**Kick-off: dental implant robot on a cart**

Our clinical service teams bring implant surgery to dental practices with equipment that we build and maintain ourselves. They need a robotic arm with surgical navigation. It drills the implant site by itself while the surgeon supervises. We will build 30 a year.

**Work**
- The patient's mouth is 800 to 1,100 mm above the floor. Both jaws must be treated.
- The arm carries 5 kg at its tool flange, out to 800 mm from its upright axis.
- The drill turns at 1,500 rpm or more with 0.4 N m, and pushes with 30 N. The surgeon also guides the arm by hand, with up to 100 N at the drill's holder.
- The arm returns to a point within 0.2 mm.
- The optical tracker finds each reflective target within 0.12 mm rms. From that, the drill's tip must be known within 0.4 mm rms.

**Safety**
- IEC 60601-1 applies, with at least 4 mm of creepage between the drill and the arm's metal.
- The emergency stop is category 1 to IEC 60204-1.
- If power fails, the drill sinks no more than 2 mm. Staff must then be able to free the patient by hand, with 80 N at most and no mains.
- Spilt saline must not reach the electrics.

**Cart**
- It rolls between rooms, weighs 180 kg at most and stands within 900 x 800 mm, not counting the arm, its leads and the foot pedal. It must not tip under any load above.
- Supply is 230 V, 800 W.

**Fits**
- Tool flange ISO 9409-1-50-4-M6, handpiece coupling ISO 3964, drill shank ISO 1797.
- Tracker and monitor have their own stands and plug into the cart.

**Making**
We are a small-batch machine shop. Hardened production dies are out at this volume. Our fitters must be able to take a joint apart with hand tools.

---

**What the mouth asks of the arm**

Placing a drill takes three positions and two angles. Turning the marker toward the tracker takes one more, so the arm has six axes. With the tool level, the flange lies 82 mm beyond the wrist and the wrist stands 109 mm to the side. A flange 800 mm out therefore puts the first wrist axis √(800² − 109²) − 82 = 710 mm from the shoulder. The shoulder is 939 mm above the floor. The highest mouth, with the wrist's 95 mm offset and the drill's tip 17 mm below the tool's axis, adds 273 mm of height. That makes √(710² + 273²) = 761 mm. Links of 425 and 392 mm give 817.

**An arm near the cart's corner**

An arm fixed to the chair would stay in one room, so it stands on a cart. In the middle of the deck it would lose 168 mm toward the patient. It stands that far forward and 110 mm to the near side, and weight low down balances it. The 12 mm steel base plate, 700 x 600 mm, weighs 39 kg.

The worst tipping load is a 100 N pull outward and down at the holder. With the stretched arm raised 40°, the holder is 1.8 m from the line of the front feet, and arm and tool add about 54 N m: 100 × 1.8 + 54 = 234 N m. The levelling feet give the narrowest stance, 195 mm from the middle. The cart weighs about 134 kg: 83 of steel plates and posts, 35 of electrical units, and 16 of castors, covers and small parts. With its weight central it resists with 134 × 9.81 × 0.195 = 256 N m.

**Two sizes of joint**

One size for all six axes would mean fewer pieces. The bought units of a large joint weigh 2.4 kg and those of a small one 0.6 kg. Three large joints at the wrist would add 5.3 kg at 0.82 m, or 43 N m. The shoulder already needs an estimated 113 N m at full stretch with 5 kg, and 156 would pass its gear's 150 N m peak. A spring that takes 26 N m off the shoulder wouldn't change this, since a 100 N push at full stretch would still need 176 + 43 − 26 = 193. So base, shoulder and elbow use a Ø116 module and the wrist a Ø77 one.

A planetary gear with 3 arc minutes of play would move a flange 0.9 m out by 0.8 mm. Strain wave gears of 101:1 avoid that play. The large motor gives 1.6 × 101 = 162 N m before losses, and the small one 0.5 × 101 = 50 N m. Their gears are rated 108 mean and 150 peak, and 11 and 28 N m. Crossed roller bearings inside the gears carry the tilting loads. A 19-bit encoder reads each output, and one count at 0.9 m is 0.01 mm.

**Holding still when power fails**

A pin that drops into a twelve-toothed wheel can let the motor turn 30°. That is 0.3° at the joint and 4.7 mm at 0.9 m. Spring-applied friction brakes close at any angle and hold 141 and 20 N m. They take 20 ms, in which free fall alone is 2 mm, so each drive board also shorts its motor.

To free a patient, an assistant holds a guarded button that releases the brakes from the backup supply's separate 24 V. The surgeon takes the arm's weight. Arm and tool load the shoulder with about 70 N m at full stretch, which is 70 / 0.82 = 85 N at the wrist.

**Housings, links and couplings**

Each housing is needed 90 times a year. Milling a large one from solid starts with a billet of 134 x 116 x 125 mm, or 5.2 kg, and most of it becomes chips. Sand casting in A356 round one core gives the hollow shape without a die. Seats for seal, stator and rear bearing are then bored in one chucking.

Links meet as a spigot in a neck, with radial countersunk screws that a straight driver reaches. A large coupling has twenty M3. At 2 kN each and a friction of 0.09 they hold 20 × 2,000 × 0.09 × 0.052 = 187 N m of twist, above the 150 N m peak. This needs a close fit, Ø103.97 in Ø104, so that the screws can draw the neck onto the spigot. At the upper arm's tube the peak bends the coupling instead, and friction alone takes only 187 × 2/π = 119 N m. What the spigot's fit and the screws' heads add has to be worked out before release.

The upper arm is an 86 x 3 mm aluminium tube. The peak torque bends it to about 10 MPa, or 30 at the edges of its screw holes. Caps and cladding are printed in PA12, which needs no tool.

**The drill, its force and its marker**

A 40,000 rpm micromotor drives a 20:1 handpiece, which gives 2,000 rpm. A torque of 0.5 N m there takes 105 W, before losses, of the motor's 120. The force sensor's range is 20 N m. A 100 N push at the holder bends it with 100 × 0.122 = 12 N m.

An acetal cup, four insulating bushes and a ceramic dowel separate tool and arm, with about 5 mm of creepage.

The marker has five targets on its ridge, spread 125 x 26 mm, and four on one slope. One flat group would be lost when it turns from the tracker. Here either group alone gives the tip. The collar has a marker seat on each side, so that the marker can move across when the drill points up for the upper jaw.

**Cables**

Power and bus wires run through the hollow shafts. They are gripped at the board and at the output flange, so they twist only between the two. A full turn lengthens them by about 0.5 mm, and 3 mm of slack is left.

The tool's leads, 6 and 4.5 mm thick, don't fit beside those wires in the wrist's 7 mm bore. They hang free to the cart's front and have to be watched for snagging. Clips on the forearm and upper arm must carry them instead, with loops at the joints whose length and cost in travel have to be worked out.

**A cart that takes spills**

Base plate, four posts, two shelves and top plate are welded steel. The deck is thermoformed ABS in two halves over simple formers, with its seam sealed. The touch panel stands in a slot, and a cup below drains through a hose under the cart. The pump sits on the closed near side, away from the rear vents and mains inlet.

With the panel docked, the shoulder could hit it. A dock switch then keeps the base between −50° and 225°. Lifting the panel out restores the whole range.

**Putting together and taking apart**

Each module is built on the bench: stator and rotor, gear, output flange, brake, encoders, board. Modules and tubes are joined with the wires threaded first. The arm is lowered onto its foot and held by twelve screws from below, so it comes off with the deck in place. Caps, shells and finally the tool follow. Both encoder rings unscrew, which lets a joint come apart.

**Check against the brief**

- **5 kg at 800 mm:** to be tested. An estimated 106 N m leaves only 2% to the shoulder gear's mean rating of 108. At full stretch the 113 N m is 5% over it, so that pose is for short holds. The shoulder's spring would bring it down to 113 − 26 = 87.
- **Mouth height and both jaws:** met, 817 mm against 761 with the tool level. An upright drill tips the tool by 15°. The wrist's offset is then turned toward the shoulder's height, which needs 712.
- **100 N by hand:** missed at full stretch, where the shoulder would need 176 N m against 150. It holds to 0.8 m from the shoulder (80 + 70 = 150). At the wrist it takes up to 100 × 0.262 = 26 N m, and the tool's weight adds about 2. That leaves no margin to the 28 peak and is over the brake's 20, so a hard push slips a closed wrist brake. The first wrist joint needs a stronger gear and brake, and the second, which takes 100 × 0.244 = 24 N m, a stronger brake. They are still to be chosen. A balancing spring at the shoulder must carry at least 176 − 150 = 26 N m of the stretched arm's weight. Its pull has to be worked out so that it never lifts the bent arm, and it may cost some swing.
- **30 N thrust:** met for short drilling. It takes up to 30 × 0.373 = 11 N m at the wrist. For the upper jaw the tool's weight adds about 2. These 13 N m stay under the gear's peak of 28 but pass the mean rating of 11, so how long and how often it may drill must be calculated.
- **Drill speed and torque:** to be tested. The 1,500 rpm with 0.4 N m take 63 W at the drill, of the 112 that the 24 V supply leaves beside the pump. Motor and handpiece may lose up to 44%, and their losses have to be measured.
- **Return within 0.2 mm:** to be tested.
- **Tip within 0.4 mm:** to be tested; estimated at 0.29 from the slope alone.
- **Creepage:** met, about 5 mm against 4. The rest of IEC 60601-1, such as leakage currents, is to be tested.
- **Category 1 stop:** met for the arm. The drives halt it and hold it while the brakes close, and power is cut half a second later. The drill is stopped through its motor unit's stop input; whether that also cuts the motor's power is to be tested.
- **Sinking:** to be tested; estimated below 1 mm.
- **Freeing by hand:** missed by estimate. The stretched arm's weight alone takes 85 N at the wrist against 80, and the gears' friction adds to it. With the shoulder's spring the weight takes (70 − 26) / 0.82 = 54 N, and the friction has to be measured.
- **Saline:** seals and drain to be tested.
- **Mass:** met by estimate, 134 kg of cart and about 20 of arm and tool, 154 in all, to be weighed. It rolls on four swivel castors that bear 100 kg each.
- **Floor space:** met, 770 x 670 mm with every castor pedal turned outward.
- **Tipping:** to be tested. With the arm stretched and raised, 234 against 256 N m leaves only 9%, on an estimated mass. With the arm level it is 100 × 1.4 + 70 = 210. The cart's real mass and its centre are still to be measured.
- **800 W:** to be tested. Drives at their 12.5 A fuse (600 W), brakes, computer and drill unit would add up to 903 W before the supplies' losses. The controller must therefore hold the drives to 7 A (336 W) in all, and slow the arm where it would draw more; in the model they still share the full 12.5 A. That makes 336 + 303 = 639 W and leaves 161 for the losses and the backup battery's charging, which are still to be measured.
- **Standard fits and sockets:** met.
- **No hardened dies, joints that come apart:** met, though stator and rotor stay bonded to their housing and shaft.

I haven't yet drawn the shoulder's spring, the stronger wrist joints or the lead clips into the model below. All three hold up its release, because each guards the patient.

design.py (build123d, millimetres) builds the pieces and their assembly, and ends with product, the parts list, where each made piece names the folder of its shop programs. Its other words: bodies: what moves as one, the first standing still; joins: how the copies of a body hold; joints: a tree, each at 0 in the pose drawn; stops: copies that meet at the end of a range; couples: gears, screws, belts and cables; cables: drawn only; order: each copy with the way it comes from, and how far; show: about six seconds of the product at work; beside: lies by the product; yearly: how many are made in a year; spec: the ratings, loads, sizes and flows of such a product; drives: what moves each axis; tools: tool points with their payload; tolerances: datums, sizes and fits that matter, by piece. Part 1 of 4:

FILE: design.py
"""Dental implant robot: a cart, a six-axis arm of two sizes of joint module, and a force-sensing drill holder."""
import functools
import math
from types import SimpleNamespace
from typing import NamedTuple

from build123d import *


# ---- Axes and pose
MOUNT_HEIGHT = 850  # floor to the arm's foot
SHOULDER_HEIGHT, UPPER_ARM, FOREARM, ELBOW_OFFSET, FLANGE_OFFSET = 89.2, 425, 392.25, 121.35, 82.3
BASE_ANGLE, SHOULDER_ANGLE, ELBOW_ANGLE, WRIST_1_ANGLE, WRIST_2_ANGLE, WRIST_3_ANGLE = 11, -3.2, 67.5, -65, -1, -15

# ---- Coupling between two links: a spigot in a neck, with radial screws under the band
GAP, RING_WIDTH, RING_THICK = 7, 3, 1.5
RING_TAIL, RING_SLIT, BAND_THICK = 0.8, 1.5, 1  # the split slip ring's tail lies under the band
NECK_STEP, NECK_WALL, NECK_TIP, SPIGOT = 2, 4, 6, 10
FIT, SLIDE, BOND, BAND_GRIP, SEAT_GRIP, LEAD = 0.015, 0.05, 0.025, 0.4, 0.005, 0.5  # on the radius: play of a pilot or large spigot and of a small spigot, bond line, stretch of a band, k5 bearing seat; lead-in chamfer
TRUE_FIT, CAM_FIT, TUBE_PRESS = 0.005, 0.003, 0.015  # on the radius: play of a matched register or a ground journal, and of the wave generator on its seat; the wire tube's press fit
FLAT_PLAY, FLAT_BAND = 0.04, 0.01  # on each side: play of the shaft's flats in the wave generator, and how closely each face is held
PIN_SHANK, PIN_HEAD, PIN_KNURL, PIN_RELIEF = 6, 4, 0.08, 0.1  # the stepped pin that clocks the output flange: its two lengths, its knurl over size and its head under size

# ---- Joint modules
RATIO, SEAM_SLOPE, CAP_WALL, DISH_DEPTH, SEAM_GAP = 101, 25, 2.5, 1.2, 0.3
CAP_GASKET, CAP_GASKET_FREE, TAB_ARC, TAB_THICK, TAB_LENGTH = 1.4, 2, 12, 2, 8  # the cap's foam gasket, and its three tabs inside the rim
STOCK, CAST_FILLET = 2, 2  # machining stock and inside corners of the castings
RECESS, LIP, BOARD_THICK, BOARD_HOLE = 2.9, 1.5, 1.6, 10
GEAR_ROOM, PLATE_ROOM, SEAL_ROOM = 0.3, 0.5, 1  # on the radius: the bore stands clear of gear and adapter plate, and the seal's seat is wider still
PLATE_PILOT, REGISTER, PLATE_DOWEL = (1.4, 2), 1, 8  # the adapter plate's ring in the stator's bore, and its step in the gear's flange
SHAFT_NOSE, RING_PILOT, TUBE_PITCH, ENCODER_WIDTH = 3, 1.5, 0.5, 4  # the shaft beyond its cam; the joint ring's plain bore and thread
TUBE_SKIN, TUBE_HUB, TUBE_WAIST = 0.5, (3.5, 4), 0.15  # the wire tube's shoulder; wall and height of the hub that holds it; its gap in the grease bush
PRELOAD_GAP, BUSH_LENGTH, SEAL_GRIP, LIP_GRIP = 0.8, 10, 0.1, 0.3  # room for the rotor bearings' wave washer; the grease bush; the output seal's interference
BRAKE_PILOT, BRAKE_HUB, BRAKE_DISC = 1.2, 2.5, (2, 4)  # the brake's spigot, its hub's wall, and its disc's two faces
RING_ROOM, TUBE_BEARING_WIDTH, CARRIER_LIP, HEAD_SINK = 0.6, 5, 0.9, 2  # the encoder carrier
READ_HEAD, READ_GAP, READ_SCREWS = (7.5, 18, 4.5), 0.4, 13
GRIP_LENGTH, GRIP_FLANGE, GRIP_BARB, GRIP_SQUEEZE = 8, 1.2, 0.4, 0.15  # the split bushes that hold the bus lead at both ends of its twist


def module(**sizes):
    """The sizes of a joint module, with the heights of its stack. Z runs from the output to the cap, X through the side port."""
    j = SimpleNamespace(**sizes)
    j.neck = j.r - NECK_STEP
    j.spigot = j.neck - NECK_WALL
    j.mouth = -j.out + GAP / 2
    j.gear_face = -j.out + SPIGOT / 2
    j.gear_back = j.gear_face + j.gear_length
    j.outer_ring_face = j.gear_face + j.spline_length + 2
    j.web_face = j.gear_back + j.plate
    j.stack_start = j.web_face + 2 + j.winding
    j.stack_end = j.stack_start + j.stack
    j.wall_face = j.stack_end + j.winding + 2
    j.back = j.wall_face + j.bearing_width + LIP
    j.brake_top = j.back + j.brake_height
    j.motor_ring = j.brake_top + RING_ROOM
    j.shaft_end = j.motor_ring + ENCODER_WIDTH
    j.carrier_roof = j.shaft_end + RING_ROOM
    j.carrier_top = j.carrier_roof + CARRIER_LIP + TUBE_BEARING_WIDTH
    j.joint_ring = j.carrier_top + RING_ROOM
    j.hub_face = j.gear_face + 2 - SHAFT_NOSE
    j.tube_start = j.gear_face - SPIGOT - TUBE_HUB[1]
    j.board = j.back + j.board_post
    j.board_top = j.board + BOARD_THICK
    j.cap_seat = j.board_top + j.cap_post
    j.columns = [j.clock + 120 * k for k in range(3)]
    j.stations = [j.clock + a for a in (-60, 60, 180)]  # the brake's screws and the cap's tabs
    return j


LARGE = module(
    name="Large", r=58, out=65.85, port=70, blend=8, seam=36, top=101, crown=25, dish=31, column=48, clock=20,
    wall=4.5, web=10, sleeve=42.5, lug=10, couplers=20, spigot_play=FIT, board_post=35, cap_post=20,
    gear_r=55, gear_length=40, spline_r=42.5, spline_length=12, pitch_r=32, flex_flange=3.5, cam_length=14, seal=7,  # size 25 gear
    screw=4, gear_circle=51, gear_screws=12, gear_screw_length=40, out_circle=38.5, out_screws=16, out_screw_length=16, plate=4, cord=1.5,
    stator_r=38, stator_bore=23.5, stack=24, winding=4, rotor_bore=16, shaft_bore=8.5, shaft_thread=22, shaft_flats=20, tube_r=7.5, tube_bore=5.5,
    bearing="6805", bearing_bore=12.5, bearing_r=18.5, bearing_width=7, inner_ring_r=14.4, preload=180,
    tube_bearing="6802", tube_bearing_r=12, tube_ring_r=8.9, brake_r=29, brake_height=14, brake_circle=25, brake_screw=30,
    circlip=(22.9, 1.2, 3),  # DIN 471, 24: groove, thickness, width
    encoder_r=20, board_r=44, socket_at=30, socket_y=-1.75, window_at=30.5, wire=2.2, rated=108, peak=150)
SMALL = module(
    name="Small", r=38.5, out=44.65, port=50, blend=5, seam=26, top=66, crown=14, dish=23, column=31.5, clock=60,
    wall=4, web=7, sleeve=28.5, lug=7.5, couplers=8, spigot_play=SLIDE, board_post=30, cap_post=5,
    gear_r=35, gear_length=26, spline_r=25, spline_length=8, pitch_r=18, flex_flange=2.5, cam_length=9, seal=4,  # size 14 gear
    screw=3, gear_circle=32, gear_screws=8, gear_screw_length=25, out_circle=22, out_screws=8, out_screw_length=12, plate=3, cord=1,
    stator_r=25, stator_bore=15.5, stack=14, winding=3, rotor_bore=11, shaft_bore=6, shaft_thread=15, shaft_flats=13.6, tube_r=5, tube_bore=3.5,
    bearing="6803", bearing_bore=8.5, bearing_r=13, bearing_width=5, inner_ring_r=9.9, preload=80,
    tube_bearing="6800", tube_bearing_r=9.5, tube_ring_r=6.4, brake_r=20, brake_height=11, brake_circle=16.5, brake_screw=25,
    circlip=(15.2, 1, 2.2),  # DIN 471, 16
    encoder_r=11, board_r=28.5, socket_at=19, socket_y=1.75, window_at=20.5, wire=1.8, rated=11, peak=28)
SIGNAL_SOCKET, MOTOR_SOCKET, BUS_PLUG = (5, 11, 6), (5.4, 12, 19), (5.2, 15.5, 20)  # each with both halves mated
SOCKETS_AT, PHASE_LEADS_AT = 13, 11.3  # from the encoder rings' rim
POLES, POLE_PITCH, PIN_HOLE, TERMINAL_MOUTH, BUS_PLUG_AT, WINDOW, WINDOW_PAST = 5, 3.5, 1.9, 3.5, 9, (16, 7), 0.5
TERMINAL = (7.6, POLES * POLE_PITCH, 9.2)

# ---- Foot, links and tool flange
FOOT_R, FOOT_FLANGE, FOOT_CIRCLE, FOOT_BORE, FOOT_SINK, FOOT_DOWEL = 74.5, 9, 66, 30, 4.5, 8.03
FOOT_GAP = SHOULDER_HEIGHT - LARGE.out
UPPER_TUBE_R, UPPER_TUBE_WALL, TUBE_STOP, TUBE_SOCKET, TUBE_BOND, SKIN_PLAY = 43, 3, 10, 22, 0.15, 0.4
UPPER_TUBE = UPPER_ARM - 2 * (LARGE.port + TUBE_STOP)
UPPER_SKIN = UPPER_ARM - 2 * (LARGE.port - GAP / 2 + RING_WIDTH + SKIN_PLAY)
UPPER_SKIN_R, UPPER_SKIN_SWELL, UPPER_SKIN_CLOCK, SKIN_WALL = 58, 2.5, -32, 2.5
CREASE_LENGTH, CREASE_TWIST, CREASE_R, CREASE_DEPTH = 268, 110, 14, 3.2
SKIN_RIB_AT, SKIN_BOSS_AT, SKIN_SCREW_SEAT = 85, 50, 16
ELBOW_GAP, ELBOW_PORT, ELBOW_WALLS = ELBOW_OFFSET - LARGE.out, 66.5, (6.5, 5, 4.5, 4.5, 5.5, 8)
ELBOW_ROWS = [((57, 52), (-57, 52)), ((57.3, 48.5), (-54, 24)), ((58, 45.5), (-39.5, -3.5)), ((59.3, 42.7), (-13, -25)), ((61, 40.5), (24, -37)), ((63, 39), (63, -39))]  # inside and outside of the bend
FORE_TUBE, FORE_TUBE_R, FORE_TUBE_BORE = FOREARM - SMALL.port - ELBOW_PORT + SPIGOT, 33, 29
FORE_SOCKET = 26  # the elbow's long neck, under the cladding, in which the forearm tube is bonded
FORE_SKIN = round(FOREARM - SMALL.port - ELBOW_PORT - 2 * SKIN_PLAY)
FORE_SKIN_R, FORE_SKIN_SWELL, FORE_SKIN_CLOCK = 39, 2.3, -18
FLANGE_R, FLANGE_WALL, TOOL_PORT_AT = 37.5, 14, 20
ISO_BOSS_R, ISO_BOSS, ISO_RECESS_R, ISO_RECESS, ISO_CIRCLE = 31.5, 6.5, 15.75, 6, 25  # ISO 9409-1-50-4-M6

# ---- End effector: Z runs outward from the flange's face, X toward the marker
ADAPTER_R, ADAPTER_DISC, ADAPTER_NECK_R, ADAPTER_NECK, SENSOR_AT = 35.5, 10, 15.5, 27, 32
SENSOR_R, SENSOR_LENGTH, STUD_CIRCLE, SENSOR_CIRCLE, SENSOR_PILOT = 22.5, 15.7, 19.3, 10.5, 5
COLLAR_AT = SENSOR_AT + SENSOR_LENGTH
CREEPAGE, CUP_WALL, BUSH_SHANK, BUSH_HEAD, BUSH_THICK = 5, 2, 8, 16, 3  # insulation between the arm and the tool: IEC 60601-1 asks 4 along every surface
CUP_FLOOR, BUSH_WASHER, BUSH_SPRING = CREEPAGE, (6.4, 12, 1.6), (6.2, 12, 0.8, 0.9)  # ISO 7089; the disc spring's bore, outside, thickness and fitted height
COLLAR_STEP = 0.7  # the plate that carries the posts stands proud of the collar
COLLAR_END, COLLAR_EDGE, POST_END, POST_TOP, POST_WIDTH, SEAT_AT, SEAT_SPAN, SEAT_DEPTH = 85, 1.5, 59, 38, 30, 54.5, 27, 7.5  # two posts, each with a seat for the marker
SEAT_HOLES, SEAT_SCREW_Y, SEAT_DOWEL_Y, LIMITER = 19, 6, 9, (4.3, 6, 8)
COLLAR_FLOOR, SLEEVE_AT, LEAD_OUT, LEAD_HOLE, LEAD_SLOT, KEY_AT, KEY_R, KEYWAY_FLOOR = 52, 66, 59.5, 8.5, 6.2, 77, 14.5, 14.2
EAR_TOP, EAR_HALF, PINCH_AT, PINCH_LEVELS, PINCH_SINK, JAW_SLIT, JAW_ROOT = 29.5, 13, 23, (70.5, 80), 4, (64, 65.5), 11.5  # the collar's clamp, on the far side
SLEEVE_R, NUT_AT, NUT_END, NUT_R, NUT_FLAT = 17, 162, 187, 19, 18
SLEEVE_END, SLEEVE_THREAD, COLLET_AT, COLLET_END, COLLET_R = 178, 32, 170, 184, 13.5
MOTOR_R, MOTOR_AT, MOTOR_FACE, MOTOR_FLAT = 12, 95, 163, 11.2
NOSE_R, NOSE_LENGTH, LATCH_AT, NOSE_KEY = 4.93, 31.8, MOTOR_FACE + 3, 7.8  # ISO 3964 coupling
HANDPIECE_R, HANDPIECE_KNEE, HANDPIECE_BEND, HANDPIECE_NECK, HEAD_R, HEAD_HEIGHT = 10, 231, 15, 46, 5.2, 16
KNEE_R, NECK_END_R, NECK_PINS = 8, 4, (10, 27)
SHANK_R, DRILL_LENGTH = 1.175, 34  # ISO 1797 latch shank
MARKER_TOP, MARKER_RIDGE, MARKER_SLOPE, MARKER_THICK, MARKER_ROUND = 50, 19, 55, 4, 1.5  # its slopes stand 4.7 clear of all that lies on the arm's side of the sensor
MARKER_FRONT, MARKER_BACK = 140, 1
MARKER_EDGES = {  # near and far slope: along the tool, down the slope, corner radius
    -1: [(140, 9, 5), (119, 16, 18), (105, 47, 6), (96, 47, 5), (88, 19, 10), (54, 18, 14), (40, 6, 10), (24, 7, 16), (4, 27, 4), (-3, 27, 3)],
    1: [(140, 7, 4), (122, 14, 12), (110, 48, 8), (14, 48, 8), (12, 9, 6), (1, 5, 2.5)]}
# Ridge and far slope each give the drill's tip alone, within 0.3 rms where the tracker finds a target within 0.12
RIDGE_TARGETS, SLOPE_TARGETS, TARGET_R = [(8, -13), (24, 13), (104, -13), (133, 13), (133, -13)], [(104, 41), (22, 41), (40, 7), (122, 6)], 4

# ---- Cart
CART_X, CART_Y, DECK_LENGTH, DECK_WIDTH, DECK_CORNER = 168, 110, 545, 470, 130
DECK_WALL, DECK_BEVEL, DECK_DROP, DECK_SKIRT, DECK_DRAFT, DECK_SEAM = 4, 14, 10, 68, 3, 124
SEAT_R, SEAT_LENGTH, SEAT_THICK, SEAT_SCREW_PITCH, SEAT_SCREW_SIDE, SEAT_SCREW_R, SEAT_SCREW_ARC, SEAM_SCREW_PITCH = 90, 208, 5, 64, 78, 81, 48, 132
SEAT_SCREWS = [(side * SEAT_SCREW_SIDE, SEAT_LENGTH / 2 + k * SEAT_SCREW_PITCH) for side in (-1, 1) for k in (-1, 0, 1)] + [
    (SEAT_SCREW_R * math.sin(turned), SEAT_LENGTH / 2 + end * (SEAT_LENGTH / 2 + SEAT_SCREW_R * math.cos(turned)))
    for end in (-1, 1) for turned in [math.radians((k - 1.5) * SEAT_SCREW_ARC) for k in range(4)]]
SEAM_SCREWS = [(DECK_SEAM + 8, CART_Y + (k - 1.5) * SEAM_SCREW_PITCH) for k in range(4)]
HANGER_D, HANGER_AT, HANGER_OUT, HANGER_TOP, HANGER_ARM, HANGER_BEND = 5, 33, 16, 1056, 70, 10  # the saline bag's pole, on the near side
HANGER_HOOK, BRACKET, BRACKET_AT, BRACKET_SCREWS, BRACKET_HOLE = 18, (30, 25, 50), 588, 19, 45
RAIL_R, RAIL_DROP, RAIL_BEND_R, RAIL_BEND, RAIL_RAMP, RAIL_LOW = 7, 28, 30, 35, 28, 26
FRONT_PLUGS, FRONT_PLUG_DROP = (26, -22), 36
PAD = 0.8  # rubber washers of 1, squeezed; they take up the formed deck's waviness
SHELL_OUT, SHELL_THICK, SHELL_BOTTOM, REAR_OPENING, REAR_THICK = 5, 4, 120, 170, 2
VENT, VENT_PITCH, VENT_COUNT, VENT_FIELDS = (140, 5), 12, 8, (250, 500)  # the rear panel's inlet slots
SKIRT_SEAL, SKIRT_SEAL_SQUEEZE = 6, 1.4
BASE_SIZE, BASE_CORNER, BASE_EDGE, PLATE_THICK, CARRIER_THICK, TOP_INSET = (700, 600), 80, 0.5, 12, 10, 18
CASTOR_SPACING, CASTOR_HEIGHT, CASTOR_WHEEL, CASTOR_TRAIL, LEG_SPACING = (610, 510), 105, 37.5, 28, (390, 540)
POST, POST_WALL, POST_SPACING, SHELF_THICK, SHELF_FLANGE, SHELF_TAB, SHELF_HEIGHTS = 40, 3, (250, 364), 4, 30, 206, (160, 620)
DECK_TOP = MOUNT_HEIGHT + CARRIER_THICK + DECK_WALL
POST_LENGTH = MOUNT_HEIGHT - CASTOR_HEIGHT - 2 * PLATE_THICK
CABLE_HATCH, HATCH_SIZE, GROMMET_HOLE, EAR, ARM_OPENING = (0, -12), (96, 32), 30, 3, 92
PLUG_BRACKET, PLUG_BRACKET_STEPS, PLUG_BRACKET_SCREWS, ARM_SOCKET = (40, 33, 3), (-20, 50, 74), (65, 11), 20  # width, drop, sheet; its ends and its web
STOP_BUTTON_AT, BUTTON_HOLE, BUTTON_NOTCH, BUTTON_THREAD, BUTTON_ROOM = (385, 150), 22.3, (3.2, 24.1), 12, 44  # IEC 60947-5-1, for panels of 1 to 6
WELD_GAP, COVER_HOLE, LUG_THICK, TOOTHED_THICK = 1, 5.5, 0.8, 0.5  # covers have oversize holes for M4, since the frame is welded
UNITS = {  # size, place from the cart's middle, shelf
    "Arm controller": ((475, 268, 423), (0, 0), 0), "Isolation transformer": ((150, 150, 90), (140, 80), 1),
    "Industrial computer": ((190, 130, 80), (-90, 90), 1), "Implant motor unit": ((160, 120, 90), (140, -95), 1),
    "Network switch": ((110, 80, 30), (-40, -110), 1), "Force signal collector": ((60, 90, 40), (-190, -35), 1),
    "Backup supply": ((165, 84, 280), (0, 183), 0)}
HATCHES = [CABLE_HATCH, UNITS["Backup supply"][1]]
REAR_SOCKETS = {"pedal": (-60, 748), "tracker": (-24, 748), "display": (-24, 778), "touch panel": (-60, 778)}
PEDAL_LEAD, HANK, HANK_AT, HANK_TURNS = 3000, (120, 275), -105, 3  # the pedal's lead reaches round the cart to the surgeon; parked, its spare lies in a hank
INLET_AT, PUMP_AT, EARTH_STUD_AT, FAN_AT, FAN, FAN_DEPTH, FAN_HOLES = (50, 660), (-30, 680), (13, 640), (40, 748), 80, 25, 71.5
SWITCH_AT, SWITCH_BODY, SWITCH_PLATE, SWITCH_DEPTH, RELEASE_AT, RELEASE_THREAD, RELEASE_DEPTH = (-26, 700), 30, 48, 48, (-60, 648), 19, 28
PANEL_AT, PANEL_TURN, PANEL_TILT, PANEL_SIZE, PANEL_DEPTH, PANEL_CORNER = (247, 18), -17, 8, (200, 121), 26, 14
SCREEN, SCREEN_AT, PANEL_PLUG_AT = (154, 90), 56.5, 54
SLOT_END, SLOT_PLAY = 4, 0.5  # of the touch panel in its slot: at each end, and at front and back
DOCK_PINS, DOCK_PIN, DOCK_PLAY, DOCK_MAGNET = 182, (8, 19), 0.2, (6, 3)
DOCK_FLOOR, DOCK_PAD, DOCK_WALL, DOCK_BEAD = 4, (12, 1), 5, 1  # the cup under the slot; the panel stands on a pad round each pin
DRAIN_AT, DRAIN_HOLE, DRAIN_NIPPLE, DRAIN_HOSE, HOSE_BEND = 70, 12, (14, 14), (5, 8), 28
DISPLAY, DISPLAY_ROOM, GASKET, GASKET_FREE, PANEL_WALL = (164, 100, 8), 1.2, 2, 3, 3

FLIP, TO_X = Rot(180, 0, 0), Rot(0, 90, 0)
UP, DOWN = (Align.CENTER, Align.CENTER, Align.MIN), (Align.CENTER, Align.CENTER, Align.MAX)
CLEAR = {2.5: 2.9, 3: 3.4, 4: 4.5, 5: 5.5, 6: 6.6, 8: 8.5}
PITCH = {2.5: 0.45, 3: 0.5, 4: 0.7, 5: 0.8, 6: 1, 8: 1.25, 12: 1.75, 16: 2}
CAP_HEAD = {2.5: 4.5, 3: 5.5, 4: 7, 5: 8.5, 6: 10, 8: 13}
SUNK_HEAD = 6.72  # ISO 10642 M3


# ======== Features that many pieces share
class Holes(NamedTuple):
    """Like holes. Each runs down the Z of its place; kind is drill, tap or ream; sink is a countersink's diameter, bore a counterbore's diameter and depth."""
    at: list
    d: float
    depth: float
    kind: str = "drill"
    sink: float = 0
    bore: tuple = ()
    blind: bool = False


def cut(*patterns):
    """Cuts patterns of holes in the piece being built."""
    for holes in patterns:
        over = 1.04 if holes.sink else 0.5
        with Locations(*[at * Pos(0, 0, over) for at in holes.at]):
            Cylinder(holes.d / 2, holes.depth + over, align=DOWN, mode=Mode.SUBTRACT)
            if holes.sink:
                Cone(holes.d / 2, holes.sink / 2 + over, (holes.sink - holes.d) / 2 + over, align=DOWN, mode=Mode.SUBTRACT)
            if holes.bore:
                Cylinder(holes.bore[0] / 2, holes.bore[1] + over, align=DOWN, mode=Mode.SUBTRACT)


def around(r, count, z=0.0, start=0.0, face=Location()):
    return [Rot(0, 0, start + 360 * k / count) * Pos(r, 0, z) * face for k in range(count)]


def corners(x, y, z=0.0, face=Location()):
    return [Pos(i * x / 2, k * y / 2, z) * face for i in (-1, 1) for k in (-1, 1)]


def outline(points, plane=Plane.XZ, rounded=False):
    """A sketch through corners; a third figure is that corner's chamfer, or its radius."""
    with BuildSketch() as sketch:
        Polygon(*[p[:2] for p in points], align=None)
        for x, y, size in [p for p in points if len(p) > 2 and p[2]]:
            (fillet if rounded else chamfer)(sketch.vertices().sort_by_distance((x, y, 0))[0], size)
    return plane * sketch.sketch


def turn(points, at=Location(), mode=Mode.ADD, rounded=False):
    """Revolves a half section (radius, height) about the Z of at."""
    revolve(at * outline(points, rounded=rounded), Axis.Z.located(at), mode=mode)


def ring(inner, outer, z0, z1, edge=0.0, at=Location(), mode=Mode.ADD):
    turn([(inner, z0, edge if inner else 0), (outer, z0, edge), (outer, z1, edge), (inner, z1, edge if inner else 0)], at, mode)


def block(x0, x1, y0, y1, z0, z1, at=Location(), mode=Mode.ADD):
    with Locations(at * Pos(x0, y0, z0)):
        Box(x1 - x0, y1 - y0, z1 - z0, align=Align.MIN, mode=mode)


def neck_outside(j):
    return [(j.neck, -GAP / 2), (j.neck, NECK_TIP, LEAD)]


def neck_inside(j, ease=0):
    return [(j.spigot + ease, NECK_TIP, LEAD), (j.spigot + ease, -SPIGOT / 2)]


def machine_neck(j, at, tip=NECK_TIP):
    """Machines the neck of a coupling on a casting."""
    turn([(j.neck, -GAP / 2), (j.neck, tip - LEAD), (j.neck - LEAD, tip), (j.spigot + LEAD, tip), (j.spigot, tip - LEAD), (j.spigot, -SPIGOT / 2),
          (0, -SPIGOT / 2), (0, tip + 4), (j.r + 3, tip + 4), (j.r + 3, -GAP / 2)], at, Mode.SUBTRACT)


def neck_holes(j, at=Location()):
    return Holes([at * p for p in around(j.neck, j.couplers, 0, 180 / j.couplers, TO_X)], CLEAR[3], NECK_WALL + 0.5, sink=SUNK_HEAD)


def spigot_holes(j, at=Location(), depth=7.5, blind=True):
    return Holes([at * p for p in around(j.spigot, j.couplers, 0, 180 / j.couplers, TO_X)], 3, depth, "tap", blind=blind)


# ======== Joint module: made pieces
def port_of(j):
    return Pos(j.port, 0, 0) * TO_X


def seam_of(j, lift=0.0):
    return Plane(Pos(0, 0, j.seam + lift) * Rot(0, -SEAM_SLOPE, 0))


def rim_island(j):
    """What the cutter leaves standing inside the rim that meets the cap."""
    across = 2 * (j.r - j.wall)
    with BuildSketch() as sketch:
        SlotOverall(across / math.cos(math.radians(SEAM_SLOPE)) - 2, across - 7)
    return sketch.sketch


def housing_body(j, mouth, port, top):
    """Barrel and side port with their blend, out to the three lengths given."""
    with BuildPart() as body:
        ring(0, j.r, -j.out - 20, j.top + 20)
        with Locations(TO_X):
            Cylinder(j.neck + 0.5, j.port + 30, rotation=(0, 0, 180), align=UP)
        fillet([e for e in body.edges() if e.geom_type not in (GeomType.LINE, GeomType.CIRCLE)], j.blend)
        with Locations(Pos(port - 100, 0, (mouth + top) / 2)):
            Box(200, 200, top - mouth, mode=Mode.INTERSECT)
    return body.part


def motor_sleeve(j, top):
    """The stator's sleeve with the three lugs that tie it to the barrel."""
    with BuildPart() as sleeve:
        with BuildSketch(Plane.XY.offset(j.web_face)) as sketch:
            Circle(j.sleeve)
            with Locations(*around(j.column, 3, 0, j.clock)):
                Rectangle(2 * (j.r - j.column), j.lug)
            Circle(j.r - j.wall + 0.3, mode=Mode.INTERSECT)
            fillet([v for v in sketch.vertices() if abs(math.hypot(v.X, v.Y) - j.sleeve) < 0.01 and abs(v.Y) > 0.01], CAST_FILLET)
        extrude(amount=top - j.web_face)
    return sleeve.part


def housing_back_room(j, top):
    """The cast room round the motor sleeve, which opens into the side port and carries the wires."""
    floor = j.web_face + j.web
    with BuildPart() as room:
        with Locations(TO_X):
            Cylinder(j.spigot - STOCK, j.port + NECK_TIP + 4, align=UP)
        ring(0, j.r, j.mouth, floor, mode=Mode.SUBTRACT)
        turn([(0, floor), (j.r - j.wall, floor, CAST_FILLET), (j.r - j.wall, j.top), (0, j.top)], rounded=True)
        add(motor_sleeve(j, top), mode=Mode.SUBTRACT)
    return room.part


def housing_bore(j):
    """Skirt, seal seat, room for the gear, stator seat and rear bearing seat, bored in line."""
    skirt, seal, start, room = j.neck + 0.5, j.gear_r + SEAL_ROOM, j.gear_face + 2, j.gear_r + GEAR_ROOM
    return [(skirt, j.mouth), (skirt, start - skirt + seal), (seal, start), (seal, start + j.seal), (room, start + j.seal), (room, j.web_face),
            (j.stator_r + LEAD, j.web_face), (j.stator_r, j.web_face + LEAD), (j.stator_r, j.stack_end), (j.stator_r - 1, j.stack_end), (j.stator_r - 1, j.wall_face),
            (j.bearing_r + LEAD, j.wall_face), (j.bearing_r, j.wall_face + LEAD), (j.bearing_r, j.back - LIP), (j.bearing_r - 1.5, j.back - LIP), (j.bearing_r - 1.5, j.back + 2)]


def gear_screw_places(j, z):
    return around(j.gear_circle, j.gear_screws, z, j.clock + 180 / j.gear_screws, FLIP)


def plate_dowel_place(j, z):
    return Rot(0, 0, j.clock) * Pos(j.gear_circle, 0, z)


def brake_screw_places(j, z):
    return around(j.brake_circle, 3, z, j.stations[0])


def housing_holes(j):
    thick = j.back - j.wall_face
    return {"gear": Holes(gear_screw_places(j, j.web_face), j.screw, j.web + CAST_FILLET + 1, "tap", blind=True),
            "columns": Holes(around(j.column, 3, j.back, j.clock), 3, 8, "tap", blind=True),
            "dowel": Holes([plate_dowel_place(j, j.web_face) * FLIP], 3.2, PLATE_DOWEL - j.plate + 0.5, blind=True),
            "brake": Holes(brake_screw_places(j, j.back), 2.5, thick, "tap"),
            "neck": neck_holes(j, port_of(j))}


def motor_window(j):
    """The slot in the back wall that the stator's leads pass with their plug on."""
    with BuildSketch(Plane.XY.offset(j.back)) as sketch:
        with Locations(*around(j.window_at, 1, 0, j.columns[2])):
            SlotOverall(*WINDOW, rotation=90)
    return sketch.sketch


@functools.cache
def housing(name):
    j = {"Large": LARGE, "Small": SMALL}[name]
    with BuildPart() as part:
        add(housing_body(j, j.mouth, j.port + NECK_TIP, j.top))
        split(bisect_by=seam_of(j), keep=Keep.BOTTOM)
        add(housing_back_room(j, j.back + STOCK), mode=Mode.SUBTRACT)
        add(motor_sleeve(j, j.back))
        with BuildSketch(seam_of(j)):
            Circle(2 * j.r)
            add(rim_island(j), mode=Mode.SUBTRACT)
        extrude(amount=j.r, mode=Mode.SUBTRACT)
        turn([(0, j.mouth), *housing_bore(j), (0, j.back + 2)], mode=Mode.SUBTRACT)
        ring(0, j.r - RECESS, j.back, j.top, mode=Mode.SUBTRACT)
        extrude(motor_window(j), j.wall_face - j.back - WINDOW_PAST, mode=Mode.SUBTRACT)
        machine_neck(j, port_of(j))
        cut(*housing_holes(j).values())
    return part.part


def make_large_housing():
    return housing("Large")


def make_small_housing():
    return housing("Small")


def cap_section(j, inset):
    top, low = j.top - inset, j.seam - j.r
    return [(0, low), (j.r - inset, low), (j.r - inset, top, j.crown - inset), (j.dish, top, 3), (j.dish - 4, top - DISH_DEPTH, 6), (0, top - DISH_DEPTH)]


def cap(j):
    with BuildPart() as part:
        turn(cap_section(j, 0), rounded=True)
        with BuildPart(mode=Mode.SUBTRACT):
            turn(cap_section(j, CAP_WALL), rounded=True)
            with Locations(*around(j.column, 3, j.cap_seat, j.clock)):
                Cylinder(5, j.top, align=UP, mode=Mode.SUBTRACT)
        split(bisect_by=seam_of(j).offset(CAP_GASKET), keep=Keep.TOP)
        for angle in j.stations:  # the tabs take a knock from the side into the housing, whose wall is milled above the motor and as cast beside it
            rim = j.seam + j.r * math.cos(math.radians(angle)) * math.tan(math.radians(SEAM_SLOPE))
            outside = j.r - (RECESS + 0.3 if rim - TAB_LENGTH > j.back else j.wall + 0.6)
            tab = [(outside - TAB_THICK, rim - TAB_LENGTH), (outside, rim - TAB_LENGTH, 1), (outside, rim + 5), (j.r - 1, rim + 5), (j.r - 1, rim + 9), (outside - TAB_THICK, rim + 9)]
            revolve(Rot(0, 0, angle - TAB_ARC / 2) * outline(tab), Axis.Z, TAB_ARC)
        sunk = j.top - j.cap_seat - CAP_WALL
        cut(Holes(around(j.column, 3, j.top, j.clock), CLEAR[3], sunk + CAP_WALL, bore=(6.2, sunk)))
    return part.part


def make_large_cap():
    return cap(LARGE)


def make_small_cap():
    return cap(SMALL)


def oval(r):
    """Four arcs that follow a barrel of radius r on the sloping seam."""
    a = r / math.cos(math.radians(SEAM_SLOPE))
    spread = (a - r) * math.hypot(a, r)
    end, side = (a * a + r * r - spread) / (2 * a), (a * a + r * r + spread) / (2 * r)
    x, y, _ = Vector(0, r - side) + Vector(a - end, side - r).normalized() * side
    with BuildSketch() as sketch:
        with BuildLine():
            for k in (-1, 1):
                ThreePointArc((k * x, -y), (k * a, 0), (k * x, y))
                ThreePointArc((-x, k * y), (0, k * r), (x, k * y))
        make_face()
    return sketch.sketch


def cap_gasket(j):  # drawn at its free thickness
    with BuildPart() as part:
        with BuildSketch():
            add(oval(j.r - 0.1))
            add(oval(j.r - 0.1 - CAP_WALL), mode=Mode.SUBTRACT)
        extrude(amount=CAP_GASKET_FREE)
    return part.part


def make_large_cap_gasket():
    return cap_gasket(LARGE)


def make_small_cap_gasket():
    return cap_gasket(SMALL)


def cam_seat(j):
    """Start, end, radius and half the width across flats of the wave generator's seat."""
    return j.gear_face + 3, j.gear_face + 3 + j.cam_length, j.bearing_bore - 0.5, j.bearing_bore - 1.2


def circlip_groove(j):
    """Radius and the two ends of the groove in front of the wave generator."""
    start = cam_seat(j)[0]
    return j.circlip[0] / 2, start - j.circlip[1] - 0.1, start


def rotor_shaft(j):
    start, shoulder, seat, flat = cam_seat(j)
    magnets, nose, (floor, *groove) = j.stack_end + 1, start - SHAFT_NOSE, circlip_groove(j)
    with BuildPart() as part:
        turn([(j.shaft_bore, nose), (seat - CAM_FIT, nose, 0.3), (seat - CAM_FIT, shoulder), (j.bearing_bore + SEAT_GRIP, shoulder, 0.3), (j.bearing_bore + SEAT_GRIP, j.web_face),
              (j.inner_ring_r - 0.2, j.web_face), (j.inner_ring_r - 0.2, j.web_face + 2), (j.rotor_bore - BOND, j.web_face + 2, LEAD), (j.rotor_bore - BOND, magnets),
              (j.rotor_bore + 1.5, magnets), (j.rotor_bore + 1.5, magnets + 2), (j.inner_ring_r - 0.2, magnets + 2), (j.inner_ring_r - 0.2, j.wall_face),
              (j.bearing_bore + SEAT_GRIP, j.wall_face), (j.bearing_bore + SEAT_GRIP, j.back, 0.3), (j.shaft_thread / 2, j.back),
              (j.shaft_thread / 2, j.shaft_end, LEAD), (j.shaft_bore, j.shaft_end)])
        ring(floor, seat + 1, *groove, mode=Mode.SUBTRACT)
        for angle in (0, 180):
            block(flat - FLAT_PLAY, seat, -seat, seat, nose, shoulder, Rot(0, 0, angle), Mode.SUBTRACT)
            block(j.shaft_flats / 2 - SLIDE, seat, -seat, seat, j.back, j.shaft_end, Rot(0, 0, angle), Mode.SUBTRACT)
    return part.part


def make_large_rotor_shaft():
    return rotor_shaft(LARGE)


def make_small_rotor_shaft():
    return rotor_shaft(SMALL)


def adapter_plate_holes(j):
    """For the gear's screws, for the dowel, and two threads in which those screws jack the plate off its pilot."""
    return [Holes(gear_screw_places(j, j.gear_back), CLEAR[j.screw], j.plate), Holes([plate_dowel_place(j, j.gear_back) * FLIP], 3, j.plate, "ream"),
            Holes(around(j.gear_circle, 2, j.gear_back, j.clock + 90, FLIP), j.screw, j.plate, "tap")]


def gear_register(j):
    """The radius of the recess in the flexspline's flange."""
    return j.gear_circle - 3


def cord_groove(j):
    """Radius, width and depth of the O-ring's groove, in the face that lies on the web."""
    return j.stator_r + 3, j.cord + 0.5, 0.78 * j.cord


def adapter_plate(j):
    """Carries the rotor's front bearing and centres the gear on it. Pilot and register are too short to wedge; the one is turned to its own housing, the other to its own gear.
    With the play of both and of the cam's seat, the cam runs within 0.02 of the gear's axis."""
    seat, rim = j.web_face - j.bearing_width - PRELOAD_GAP, j.gear_r + GEAR_ROOM - PLATE_ROOM
    register, step, pilot, tip = gear_register(j) - TRUE_FIT, j.gear_back - REGISTER, j.stator_r - FIT, j.web_face + PLATE_PILOT[1]
    groove, width, depth = cord_groove(j)
    with BuildPart() as part:
        turn([(j.bearing_r - 1.5, seat - LIP), (j.bearing_r + 3, seat - LIP, LEAD), (j.bearing_r + 3, step), (register, step, 0.2), (register, j.gear_back), (rim, j.gear_back),
              (rim, j.web_face, 0.3), (pilot, j.web_face), (pilot, tip, 0.3), (j.stator_r - PLATE_PILOT[0], tip), (j.stator_r - PLATE_PILOT[0], j.web_face),
              (j.bearing_r, j.web_face, LEAD), (j.bearing_r, seat), (j.bearing_r - 1.5, seat)])
        ring(groove - width / 2, groove + width / 2, j.web_face - depth, j.web_face, mode=Mode.SUBTRACT)
        cut(*adapter_plate_holes(j))
    return part.part


def make_large_adapter_plate():
    return adapter_plate(LARGE)


def make_small_adapter_plate():
    return adapter_plate(SMALL)


def output_dowel_place(j, z):
    return Rot(0, 0, 180 / j.out_screws) * Pos(j.out_circle, 0, z)


def output_flange_holes(j):
    face = j.gear_face - SPIGOT
    return {"screws": Holes(around(j.out_circle, j.out_screws, face, 0, FLIP), CLEAR[j.screw], SPIGOT, bore=(CAP_HEAD[j.screw] + 0.5, j.screw + 0.5)),
            "dowel": Holes([output_dowel_place(j, face) * FLIP], 3, SPIGOT, "ream"),
            "spigot": spigot_holes(j, Pos(0, 0, -j.out))}


def flange_dish(j):
    """The two radii and the depth of the dish round the wire tube's hub."""
    return j.tube_r + TUBE_HUB[0], j.out_circle - 5.5, 4


def output_flange(j):
    face, rim, pilot, recess, (hub, dish, depth) = j.gear_face - SPIGOT, j.spigot - j.spigot_play, j.pitch_r - FIT, j.bearing_bore + 5, flange_dish(j)
    with BuildPart() as part:
        turn([(j.tube_r, j.tube_start), (hub, j.tube_start, LEAD), (hub, face), (rim, face, LEAD), (rim, j.gear_face, 0.3), (pilot, j.gear_face),
              (pilot, j.gear_face + 2, LEAD), (recess, j.gear_face + 2), (recess, j.hub_face), (j.tube_r, j.hub_face, 0.2)])
        ring(hub, dish, face, face + depth, mode=Mode.SUBTRACT)
        cut(*output_flange_holes(j).values())
    return part.part


def make_large_output_flange():
    return output_flange(LARGE)


def make_small_output_flange():
    return output_flange(SMALL)


def joint_ring_thread(j):
    """Diameter and the two ends of the wire tube's thread for the joint encoder's ring."""
    return 2 * j.tube_r - 1, j.joint_ring + RING_PILOT, j.joint_ring + ENCODER_WIDTH


def tube_waist(j):
    """Radius and the two ends of the waist that runs clear in the grease bush."""
    return j.tube_r - TUBE_WAIST, j.shaft_end - BUSH_LENGTH - 1, j.carrier_roof


def wire_tube(j):
    """Pressed 13 deep into the output flange; its other end runs in a ball bearing right under the joint encoder's ring."""
    seat, skin, journal, (waist, low, high), (d, _, end) = j.tube_r + TUBE_PRESS, j.tube_r + TUBE_SKIN, j.tube_r - TRUE_FIT, tube_waist(j), joint_ring_thread(j)
    with BuildPart() as part:
        turn([(j.tube_bore, j.tube_start, 0.3), (seat, j.tube_start, 0.3), (seat, j.hub_face), (skin, j.hub_face), (skin, low), (waist, low), (waist, high), (journal, high),
              (journal, j.joint_ring, 0.2), (d / 2, j.joint_ring), (d / 2, end, 0.3), (j.tube_bore, end, 0.3)])
    return part.part


def make_large_wire_tube():
    return wire_tube(LARGE)


def make_small_wire_tube():
    return wire_tube(SMALL)


def read_head_place(j, z):
    return Rot(0, 0, j.clock) * Pos(j.encoder_r + READ_GAP + READ_HEAD[0] / 2, 0, z)


def read_screw_places(z):
    return [Pos(0, side * READ_SCREWS / 2, z) for side in (-1, 1)]


def encoder_carrier_holes(j):
    return {"brake": Holes(brake_screw_places(j, j.carrier_top), CLEAR[2.5], j.carrier_top - j.brake_top, bore=(CAP_HEAD[2.5] + 0.5, HEAD_SINK)),
            "heads": Holes([read_head_place(j, j.carrier_top) * at for at in read_screw_places(0)], CLEAR[2.5], j.carrier_top - j.carrier_roof)}


CARRIER_NOTCH = READ_HEAD[1] + 0.6


def encoder_carrier(j):
    """Stands on the brake and shuts the motor encoder's ring in, so that no lead can reach it. It carries both read heads and the wire tube's bearing."""
    room, seat, shoulder = j.encoder_r + 1.5, j.tube_bearing_r - SEAT_GRIP, j.carrier_top - TUBE_BEARING_WIDTH
    with BuildPart() as part:
        turn([(room, j.brake_top), (j.brake_r, j.brake_top), (j.brake_r, j.carrier_top, 0.3), (seat, j.carrier_top, 0.3), (seat, shoulder),
              (j.tube_bearing_r - 1, shoulder), (j.tube_bearing_r - 1, j.carrier_roof), (room, j.carrier_roof)])
        block(0, j.r, -CARRIER_NOTCH / 2, CARRIER_NOTCH / 2, j.brake_top, j.carrier_roof, Rot(0, 0, j.clock), Mode.SUBTRACT)
        cut(*encoder_carrier_holes(j).values())
    return part.part


def make_large_encoder_carrier():
    return encoder_carrier(LARGE)


def make_small_encoder_carrier():
    return encoder_carrier(SMALL)


def drive_board(j):
    with BuildPart() as part:
        with BuildSketch() as sketch:
            Circle(j.board_r)
            with Locations(*around(j.column - 4, 3, 0, j.clock)):
                SlotCenterToCenter(8, 7.6)
            fillet([v for v in sketch.vertices() if abs(Vector(v).length - j.board_r) < 0.01 and abs(v.Y) > 0.01], 1.2)
            Circle(BOARD_HOLE / 2, mode=Mode.SUBTRACT)
            with Locations(*around(j.column, 3, 0, j.clock)):
                Circle(1.6, mode=Mode.SUBTRACT)
            with Locations(*[Rot(0, 0, j.columns[2]) * Pos(j.encoder_r + SOCKETS_AT, k * POLE_PITCH) for k in (-1, 0, 1)]):
                Circle(PIN_HOLE / 2, mode=Mode.SUBTRACT)
        extrude(amount=BOARD_THICK)
    return part.part


def make_large_drive_board():
    return drive_board(LARGE)


def make_small_drive_board():
    return drive_board(SMALL)


def gap_band(j):
    with BuildPart() as part:
        ring(j.neck + RING_TAIL - BAND_GRIP, j.neck + RING_TAIL + BAND_THICK, -GAP / 2 + RING_WIDTH, GAP / 2 - 0.2)
    return part.part


def make_large_gap_band():
    return gap_band(LARGE)


def make_small_gap_band():
    return gap_band(SMALL)


def slip_ring(j):
    step, end = RING_WIDTH - GAP / 2, GAP / 2 - 0.5
    with BuildPart() as part:
        turn([(j.neck, -GAP / 2), (j.neck + RING_THICK, -GAP / 2), (j.neck + RING_THICK, step), (j.neck + RING_TAIL, step), (j.neck + RING_TAIL, end), (j.neck, end)])
        block(0, j.r, -RING_SLIT / 2, RING_SLIT / 2, -GAP, GAP, mode=Mode.SUBTRACT)
    return part.part


def make_large_slip_ring():
    return slip_ring(LARGE)


def make_small_slip_ring():
    return slip_ring(SMALL)


# ======== Joint module: bought units, to their outside sizes
def stator(j):
    with BuildPart() as part:
        ring(j.stator_bore, j.stator_r - BOND, j.stack_start, j.stack_end, 0.3)
        ring(j.stator_bore + 0.5, j.stator_r - 1.5, j.stack_start - j.winding, j.stack_end + j.winding, 1)
    return part.part


def rotor(j):
    with BuildPart() as part:
        ring(j.rotor_bore, j.stator_bore - 0.5, j.stack_start - 1, j.stack_end + 1, 0.3)
    return part.part


def bearing_ring(bore, outside, width, race, inner):
    seat, r, rib, middle = bore if inner else outside, race + (0 if inner else 0.05), (outside - bore) / 6, width / 2
    with BuildPart() as part:
        turn([(seat, 0, 0.3), (r, 0), (r, middle - rib), (r + rib, middle), (r, middle + rib), (r, width), (seat, width, 0.3)])
    return part.part


def rotor_bearing(j, inner):
    return bearing_ring(j.bearing_bore, j.bearing_r, j.bearing_width, j.inner_ring_r, inner)


def tube_bearing(j, inner):
    return bearing_ring(j.tube_r, j.tube_bearing_r, TUBE_BEARING_WIDTH, j.tube_ring_r, inner)


def raceway(j, play):
    """The crossed rollers' vee, from the output side inward."""
    r, middle = j.spline_r + 1 + play, (j.outer_ring_face + j.gear_back - j.flex_flange) / 2
    return [(r, middle - 2.5), (r + 2.5, middle), (r, middle + 2.5)]


def roller_inner_ring(j):
    start, end = j.gear_face + j.spline_length, j.gear_back - j.flex_flange - 1
    with BuildPart() as part:
        turn([(j.pitch_r + 1, start), (j.spline_r + 1, start), *raceway(j, 0), (j.spline_r + 1, end), (j.pitch_r + 1, end)])
    return part.part


def roller_outer_ring(j):
    end = j.gear_back - j.flex_flange
    with BuildPart() as part:
        turn([(j.spline_r + 1.05, j.outer_ring_face), *raceway(j, 0.05), (j.spline_r + 1.05, end), (j.gear_r, end), (j.gear_r, j.outer_ring_face, 0.2)])
        cut(Holes(gear_screw_places(j, j.outer_ring_face), CLEAR[j.screw], j.gear_length))
    return part.part


def flexspline(j):
    diaphragm, rim = j.gear_back - j.flex_flange, gear_register(j)
    with BuildPart() as part:
        turn([(j.pitch_r - 0.7, j.gear_face + 3), (j.pitch_r - 0.1, j.gear_face + 3), (j.pitch_r - 0.1, diaphragm), (j.gear_r, diaphragm), (j.gear_r, j.gear_back, 0.3),
              (rim, j.gear_back), (rim, diaphragm + 0.6), (j.pitch_r - 0.7, diaphragm + 0.6)])
        cut(Holes(gear_screw_places(j, diaphragm), CLEAR[j.screw], j.flex_flange))
    return part.part


def spline_holes(j):
    return Holes(around(j.out_circle, j.out_screws, j.gear_face, 0, FLIP), j.screw, j.spline_length, "tap")


def circular_spline(j):
    with BuildPart() as part:
        ring(j.pitch_r, j.spline_r, j.gear_face, j.gear_face + j.spline_length, 0.3)
        cut(spline_holes(j), Holes([output_dowel_place(j, j.gear_face) * FLIP], 3.02, 5))
    return part.part


def wave_generator(j):
    start, shoulder, seat, flat = cam_seat(j)
    with BuildPart() as part:
        with BuildSketch(Plane.XY.offset(start)):
            Ellipse(j.pitch_r - 0.8, j.pitch_r - 1.5)
        extrude(amount=j.spline_length - 2.5)
        ring(0, seat + 3, start, shoulder)
        with BuildSketch(Plane.XY.offset(start)):
            Circle(seat)
            Rectangle(2 * flat, 2 * seat + 1, mode=Mode.INTERSECT)
        extrude(amount=j.cam_length, mode=Mode.SUBTRACT)
    return part.part


def circlip(j):  # without its lugs
    floor, _, end = circlip_groove(j)
    with BuildPart() as part:
        ring(floor, floor + j.circlip[2], end - j.circlip[1], end)
        block(0, j.r, -1, 1, -j.out, end, mode=Mode.SUBTRACT)
    return part.part

def output_seal(j):
    start, end, seat = j.gear_face + 2, j.gear_face + 2 + j.seal, j.gear_r + SEAL_ROOM
    with BuildPart() as part:
        turn([(j.spline_r + 1, start), (seat + SEAL_GRIP, start), (seat + SEAL_GRIP, end), (seat - 1.5, end), (seat - 1.5, start + 1.5), (j.spline_r + 2.5, start + 1.5),
              (j.spline_r + 2, end), (j.spline_r + 0.6, end), (j.spline_r - LIP_GRIP, end - 1)])
    return part.part


def o_ring(j):
    with BuildPart() as part:
        Torus(cord_groove(j)[0], j.cord / 2)
    return part.part


def wave_washer(j):  # drawn flat, at its fitted height
    with BuildPart() as part:
        ring(j.bearing_r - 2.5, j.bearing_r - 0.25, 0, PRELOAD_GAP)
    return part.part


def tube_bush(j):
    with BuildPart() as part:
        ring(j.tube_r + 0.02, j.shaft_bore + 0.04, -BUSH_LENGTH, 0)
    return part.part


def encoder_ring(j, thread):
    """Its hub is a ring nut, with two holes for a pin spanner."""
    with BuildPart() as part:
        ring(thread / 2, j.encoder_r, 0, ENCODER_WIDTH)
        cut(Holes(around((thread / 2 + j.encoder_r) / 2, 2, ENCODER_WIDTH), 2, 2.5))
    return part.part


MOTOR_HEAD_THREADS = Holes(read_screw_places(READ_HEAD[2]), 2.5, READ_HEAD[2], "tap")


def read_head(holes):
    with BuildPart() as part:
        Box(*READ_HEAD, align=UP)
        cut(holes)
    return part.part


def motor_read_head():
    return read_head(MOTOR_HEAD_THREADS)


def joint_read_head():
    return read_head(Holes(read_screw_places(READ_HEAD[2]), CLEAR[2.5], READ_HEAD[2], bore=(CAP_HEAD[2.5] + 0.3, HEAD_SINK)))


def brake_body(j):  # magnet, springs, armature and end plate as one
    bore, spigot, room, (low, high) = j.shaft_thread / 2 + BRAKE_HUB + 0.5, j.bearing_r - 1.5 - FIT, j.brake_circle - 2, [j.back + z for z in BRAKE_DISC]
    with BuildPart() as part:
        turn([(bore, j.back - BRAKE_PILOT), (spigot, j.back - BRAKE_PILOT, 0.3), (spigot, j.back), (j.brake_r, j.back, 0.3), (j.brake_r, j.brake_top, 0.3), (bore, j.brake_top),
              (bore, high + 0.05), (room, high + 0.05), (room, low - 0.05), (bore, low - 0.05)])
        cut(Holes(brake_screw_places(j, j.brake_top), CLEAR[2.5], j.brake_height))
    return part.part


def brake_disc(j):
    """Drawn released. Its hub sits on the shaft's two flats, and the motor encoder's ring clamps it against the shoulder."""
    with BuildPart() as part:
        ring(0, j.shaft_thread / 2 + BRAKE_HUB, j.back, j.motor_ring)
        ring(0, j.brake_circle - 2.5, *[j.back + z for z in BRAKE_DISC])
        with BuildSketch(Plane.XY.offset(j.back)):
            Circle(j.shaft_thread / 2 + FIT)
            Rectangle(j.shaft_flats, j.shaft_thread + 1, mode=Mode.INTERSECT)
        extrude(amount=j.motor_ring - j.back, mode=Mode.SUBTRACT)
    return part.part


def wire_pitch(j):
    """The bus lead's four wires lie two by two."""
    return 1.1 * j.wire


def bundle_r(j):
    return wire_pitch(j) / math.sqrt(2) + j.wire / 2


def board_grip(j):
    """Split, and drawn shut round the wires; its mouth is flared for their bend, and its barb snaps through the board."""
    seat, rim, top = BOARD_HOLE / 2 + GRIP_SQUEEZE, BOARD_HOLE / 2 + GRIP_FLANGE, BOARD_THICK + GRIP_FLANGE
    with BuildPart() as part:
        turn([(bundle_r(j), -2.5), (seat - 0.5, -2.5), (seat + GRIP_BARB, -0.5), (seat + GRIP_BARB, 0), (seat, 0), (seat, BOARD_THICK), (rim, BOARD_THICK), (rim, top), (bundle_r(j) + 2.2, top),
              (bundle_r(j) + 0.7, top / 3), (bundle_r(j), -1)])
    return part.part


def tube_grip(j):
    """Split, and drawn shut round the wires."""
    seat = j.tube_bore + GRIP_SQUEEZE
    with BuildPart() as part:
        turn([(bundle_r(j), -GRIP_FLANGE, 0.5), (j.tube_r, -GRIP_FLANGE), (j.tube_r, 0), (seat, 0), (seat, GRIP_LENGTH, 0.5), (bundle_r(j), GRIP_LENGTH, 0.5)])
    return part.part


def standoff(length):
    with BuildPart() as part:
        with BuildSketch():
            RegularPolygon(2.75, 6, major_radius=False)
        extrude(amount=length)
        ring(0, 1.5, -6, 0)
        cut(Holes([Pos(0, 0, length)], 3, min(length - 1, 7)))
    return part.part


def plug(size):
    """A socket with its mated plug; the rib is the key."""
    with BuildPart() as part:
        Box(*size, align=UP)
        block(size[0] / 2, size[0] / 2 + 0.8, -1, 1, 2, size[2])
    return part.part


def bus_terminal():
    """The wires enter from +X, flat over the board; the screws are turned from above."""
    poles = [(k - (POLES - 1) / 2) * POLE_PITCH for k in range(POLES)]
    with BuildPart() as part:
        Box(*TERMINAL, align=UP)
        cut(Holes([Pos(0, y, TERMINAL[2]) for y in poles], 2.8, 1.5), Holes([Pos(TERMINAL[0] / 2, y, TERMINAL_MOUTH) * TO_X for y in poles], 2.6, 1))
    return part.part


# ======== Standard fasteners
def hex_socket(across, top, depth):
    with BuildSketch(Plane.XY.offset(top)) as key:
        RegularPolygon(across / 2, 6, major_radius=False)
    extrude(key.sketch, -depth, mode=Mode.SUBTRACT)


def cap_screw(d, length):
    with BuildPart() as part:
        turn([(0, -length), (d / 2, -length, 0.12 * d), (d / 2, 0), (CAP_HEAD[d] / 2, 0), (CAP_HEAD[d] / 2, d, 0.1 * d), (0, d)])
        hex_socket(0.8 * d, d, 0.55 * d)
    return part.part


def sunk_screw(length):
    with BuildPart() as part:
        turn([(0, -length), (1.5, -length, 0.3), (1.5, 1.5 - SUNK_HEAD / 2), (SUNK_HEAD / 2, 0), (0, 0)])
        hex_socket(2, 0, 1.3)
    return part.part


def button_screw(d, length):
    with BuildPart() as part:
        turn([(0, -length), (d / 2, -length, 0.12 * d), (d / 2, 0), (0.95 * d, 0), (0.95 * d, 0.1 * d), (0.75 * d, 0.36 * d), (0.38 * d, 0.55 * d), (0, 0.55 * d)])
        hex_socket(0.6 * d, 0.55 * d, 0.35 * d)
    return part.part


def tapping_screw(length):
    with BuildPart() as part:
        turn([(0, -length), (0.3, -length), (1.45, 2.3 - length), (1.45, 0), (2.75, 0), (2.75, 2.4, 0.9), (0, 2.4)])
    return part.part


def set_screw(d, length):
    with BuildPart() as part:
        turn([(0, -length), (d / 2, -length, 0.12 * d), (d / 2, 0), (0, 0)])
        hex_socket(d / 2, 0, d / 2)
    return part.part


def nut(d, across, height):
    with BuildPart() as part:
        with BuildSketch():
            RegularPolygon(across / 2, 6, major_radius=False, rotation=30)
            Circle(d / 2, mode=Mode.SUBTRACT)
        extrude(amount=height)
    return part.part


def lock_nut(d, across, metal, height):
    with BuildPart() as part:
        add(nut(d, across, metal))
        ring(d / 2, 0.47 * across, metal, height)
    return part.part


def dowel(d, length):
    with BuildPart() as part:
        ring(0, d / 2, 0, length, 0.1 * d)
    return part.part


def stepped_pin(d):  # its shank is drawn plain, over the straight knurl
    shank, head, end = (d + PIN_KNURL) / 2, (d - PIN_RELIEF) / 2, PIN_SHANK + PIN_HEAD
    with BuildPart() as part:
        turn([(0, 0), (shank, 0, 0.1 * d), (shank, PIN_SHANK), (head, PIN_SHANK), (head, end, 0.1 * d), (0, end)])
    return part.part


# ======== Foot, links and tool flange
FOOT_SEAT, FOOT_PIN = FOOT_GAP - SPIGOT / 2, 6.5  # where the base's output flange stands on the foot, and how deep its dowel reaches


def output_screw_places(j, z, through_foot):
    """At the base, every fourth screw holds the flange alone, and the others come up through the foot."""
    return [at for k, at in enumerate(around(j.out_circle, j.out_screws, z, 0, FLIP)) if bool(k % 4) == through_foot]


def foot_holes():
    return {"bolts": Holes(around(FOOT_CIRCLE, 4, FOOT_FLANGE), CLEAR[8], FOOT_FLANGE, bore=(14, FOOT_SINK)),
            "dowel": Holes(around(FOOT_CIRCLE, 1, FOOT_FLANGE, 45), FOOT_DOWEL, FOOT_FLANGE, "ream"),
            "arm": Holes(output_screw_places(LARGE, 0, True), CLEAR[4], FOOT_SEAT, bore=(CAP_HEAD[4] + 0.5, FOOT_SINK)),
            "arm dowel": Holes([output_dowel_place(LARGE, 0) * FLIP], 3.03, FOOT_SEAT, "ream")}


def foot_slot():
    """The second dowel's slot, which takes up the error in the dowels' distance."""
    with BuildSketch() as sketch:
        with Locations(*around(FOOT_CIRCLE, 1, 0, 225)):
            SlotCenterToCenter(2, FOOT_DOWEL)
    return sketch.sketch


def make_foot():
    j = LARGE
    neck = [(r, FOOT_GAP + z, *edge) for r, z, *edge in neck_outside(j) + neck_inside(j, SLIDE)]  # bored wider, since the whole arm is lowered into it
    with BuildPart() as part:
        turn([(FOOT_BORE, 0, LEAD), (FOOT_R, 0, LEAD), (FOOT_R, FOOT_FLANGE, LEAD), (j.r, FOOT_FLANGE), (j.r, FOOT_GAP - GAP / 2), *neck, (FOOT_BORE, FOOT_SEAT, LEAD)])
        cut(*foot_holes().values())
        extrude(foot_slot(), FOOT_FLANGE, mode=Mode.SUBTRACT)
    return part.part


def tube_screw_places(r, z):
    return around(r, 4, z, 0, TO_X)


def end_fitting_holes():
    return [spigot_holes(LARGE, blind=False), Holes(tube_screw_places(UPPER_TUBE_R - UPPER_TUBE_WALL, TUBE_STOP + TUBE_SOCKET / 2), 4, 5.5, "tap")]


def make_tube_end_fitting():
    rim, socket, end = LARGE.spigot - LARGE.spigot_play, UPPER_TUBE_R - UPPER_TUBE_WALL - TUBE_BOND, TUBE_STOP + TUBE_SOCKET
    with BuildPart() as part:
        turn([(rim - 7, -SPIGOT / 2), (rim, -SPIGOT / 2, LEAD), (rim, TUBE_STOP, LEAD), (socket, TUBE_STOP), (socket, end, 1), (socket - 5, end, LEAD),
              (socket - 5, TUBE_STOP - 4, LEAD), (rim - 7, TUBE_STOP - 4)])
        cut(*end_fitting_holes())
    return part.part


def upper_tube_holes():
    return [Holes([p for side in (-1, 1) for p in tube_screw_places(UPPER_TUBE_R, side * (UPPER_TUBE - TUBE_SOCKET) / 2)], CLEAR[4], UPPER_TUBE_WALL + 0.5)]


def make_upper_arm_tube():
    with BuildPart() as part:
        ring(UPPER_TUBE_R - UPPER_TUBE_WALL, UPPER_TUBE_R, -UPPER_TUBE / 2, UPPER_TUBE / 2)
        cut(*upper_tube_holes())
    return part.part


def barrel(r, swell, length):
    """A body of revolution that swells from r at its ends."""
    with BuildPart() as body:
        with BuildSketch(Plane.XZ):
            with BuildLine():
                ThreePointArc((r, -length / 2), (r + swell, 0), (r, length / 2))
                Polyline((r, length / 2), (0, length / 2), (0, -length / 2), (r, -length / 2))
            make_face()
        revolve(axis=Axis.Z)
    return Rot(0, 0, 180) * body.part


def swollen(r, swell, length, z):
    return r + swell * (1 - (2 * z / length) ** 2)
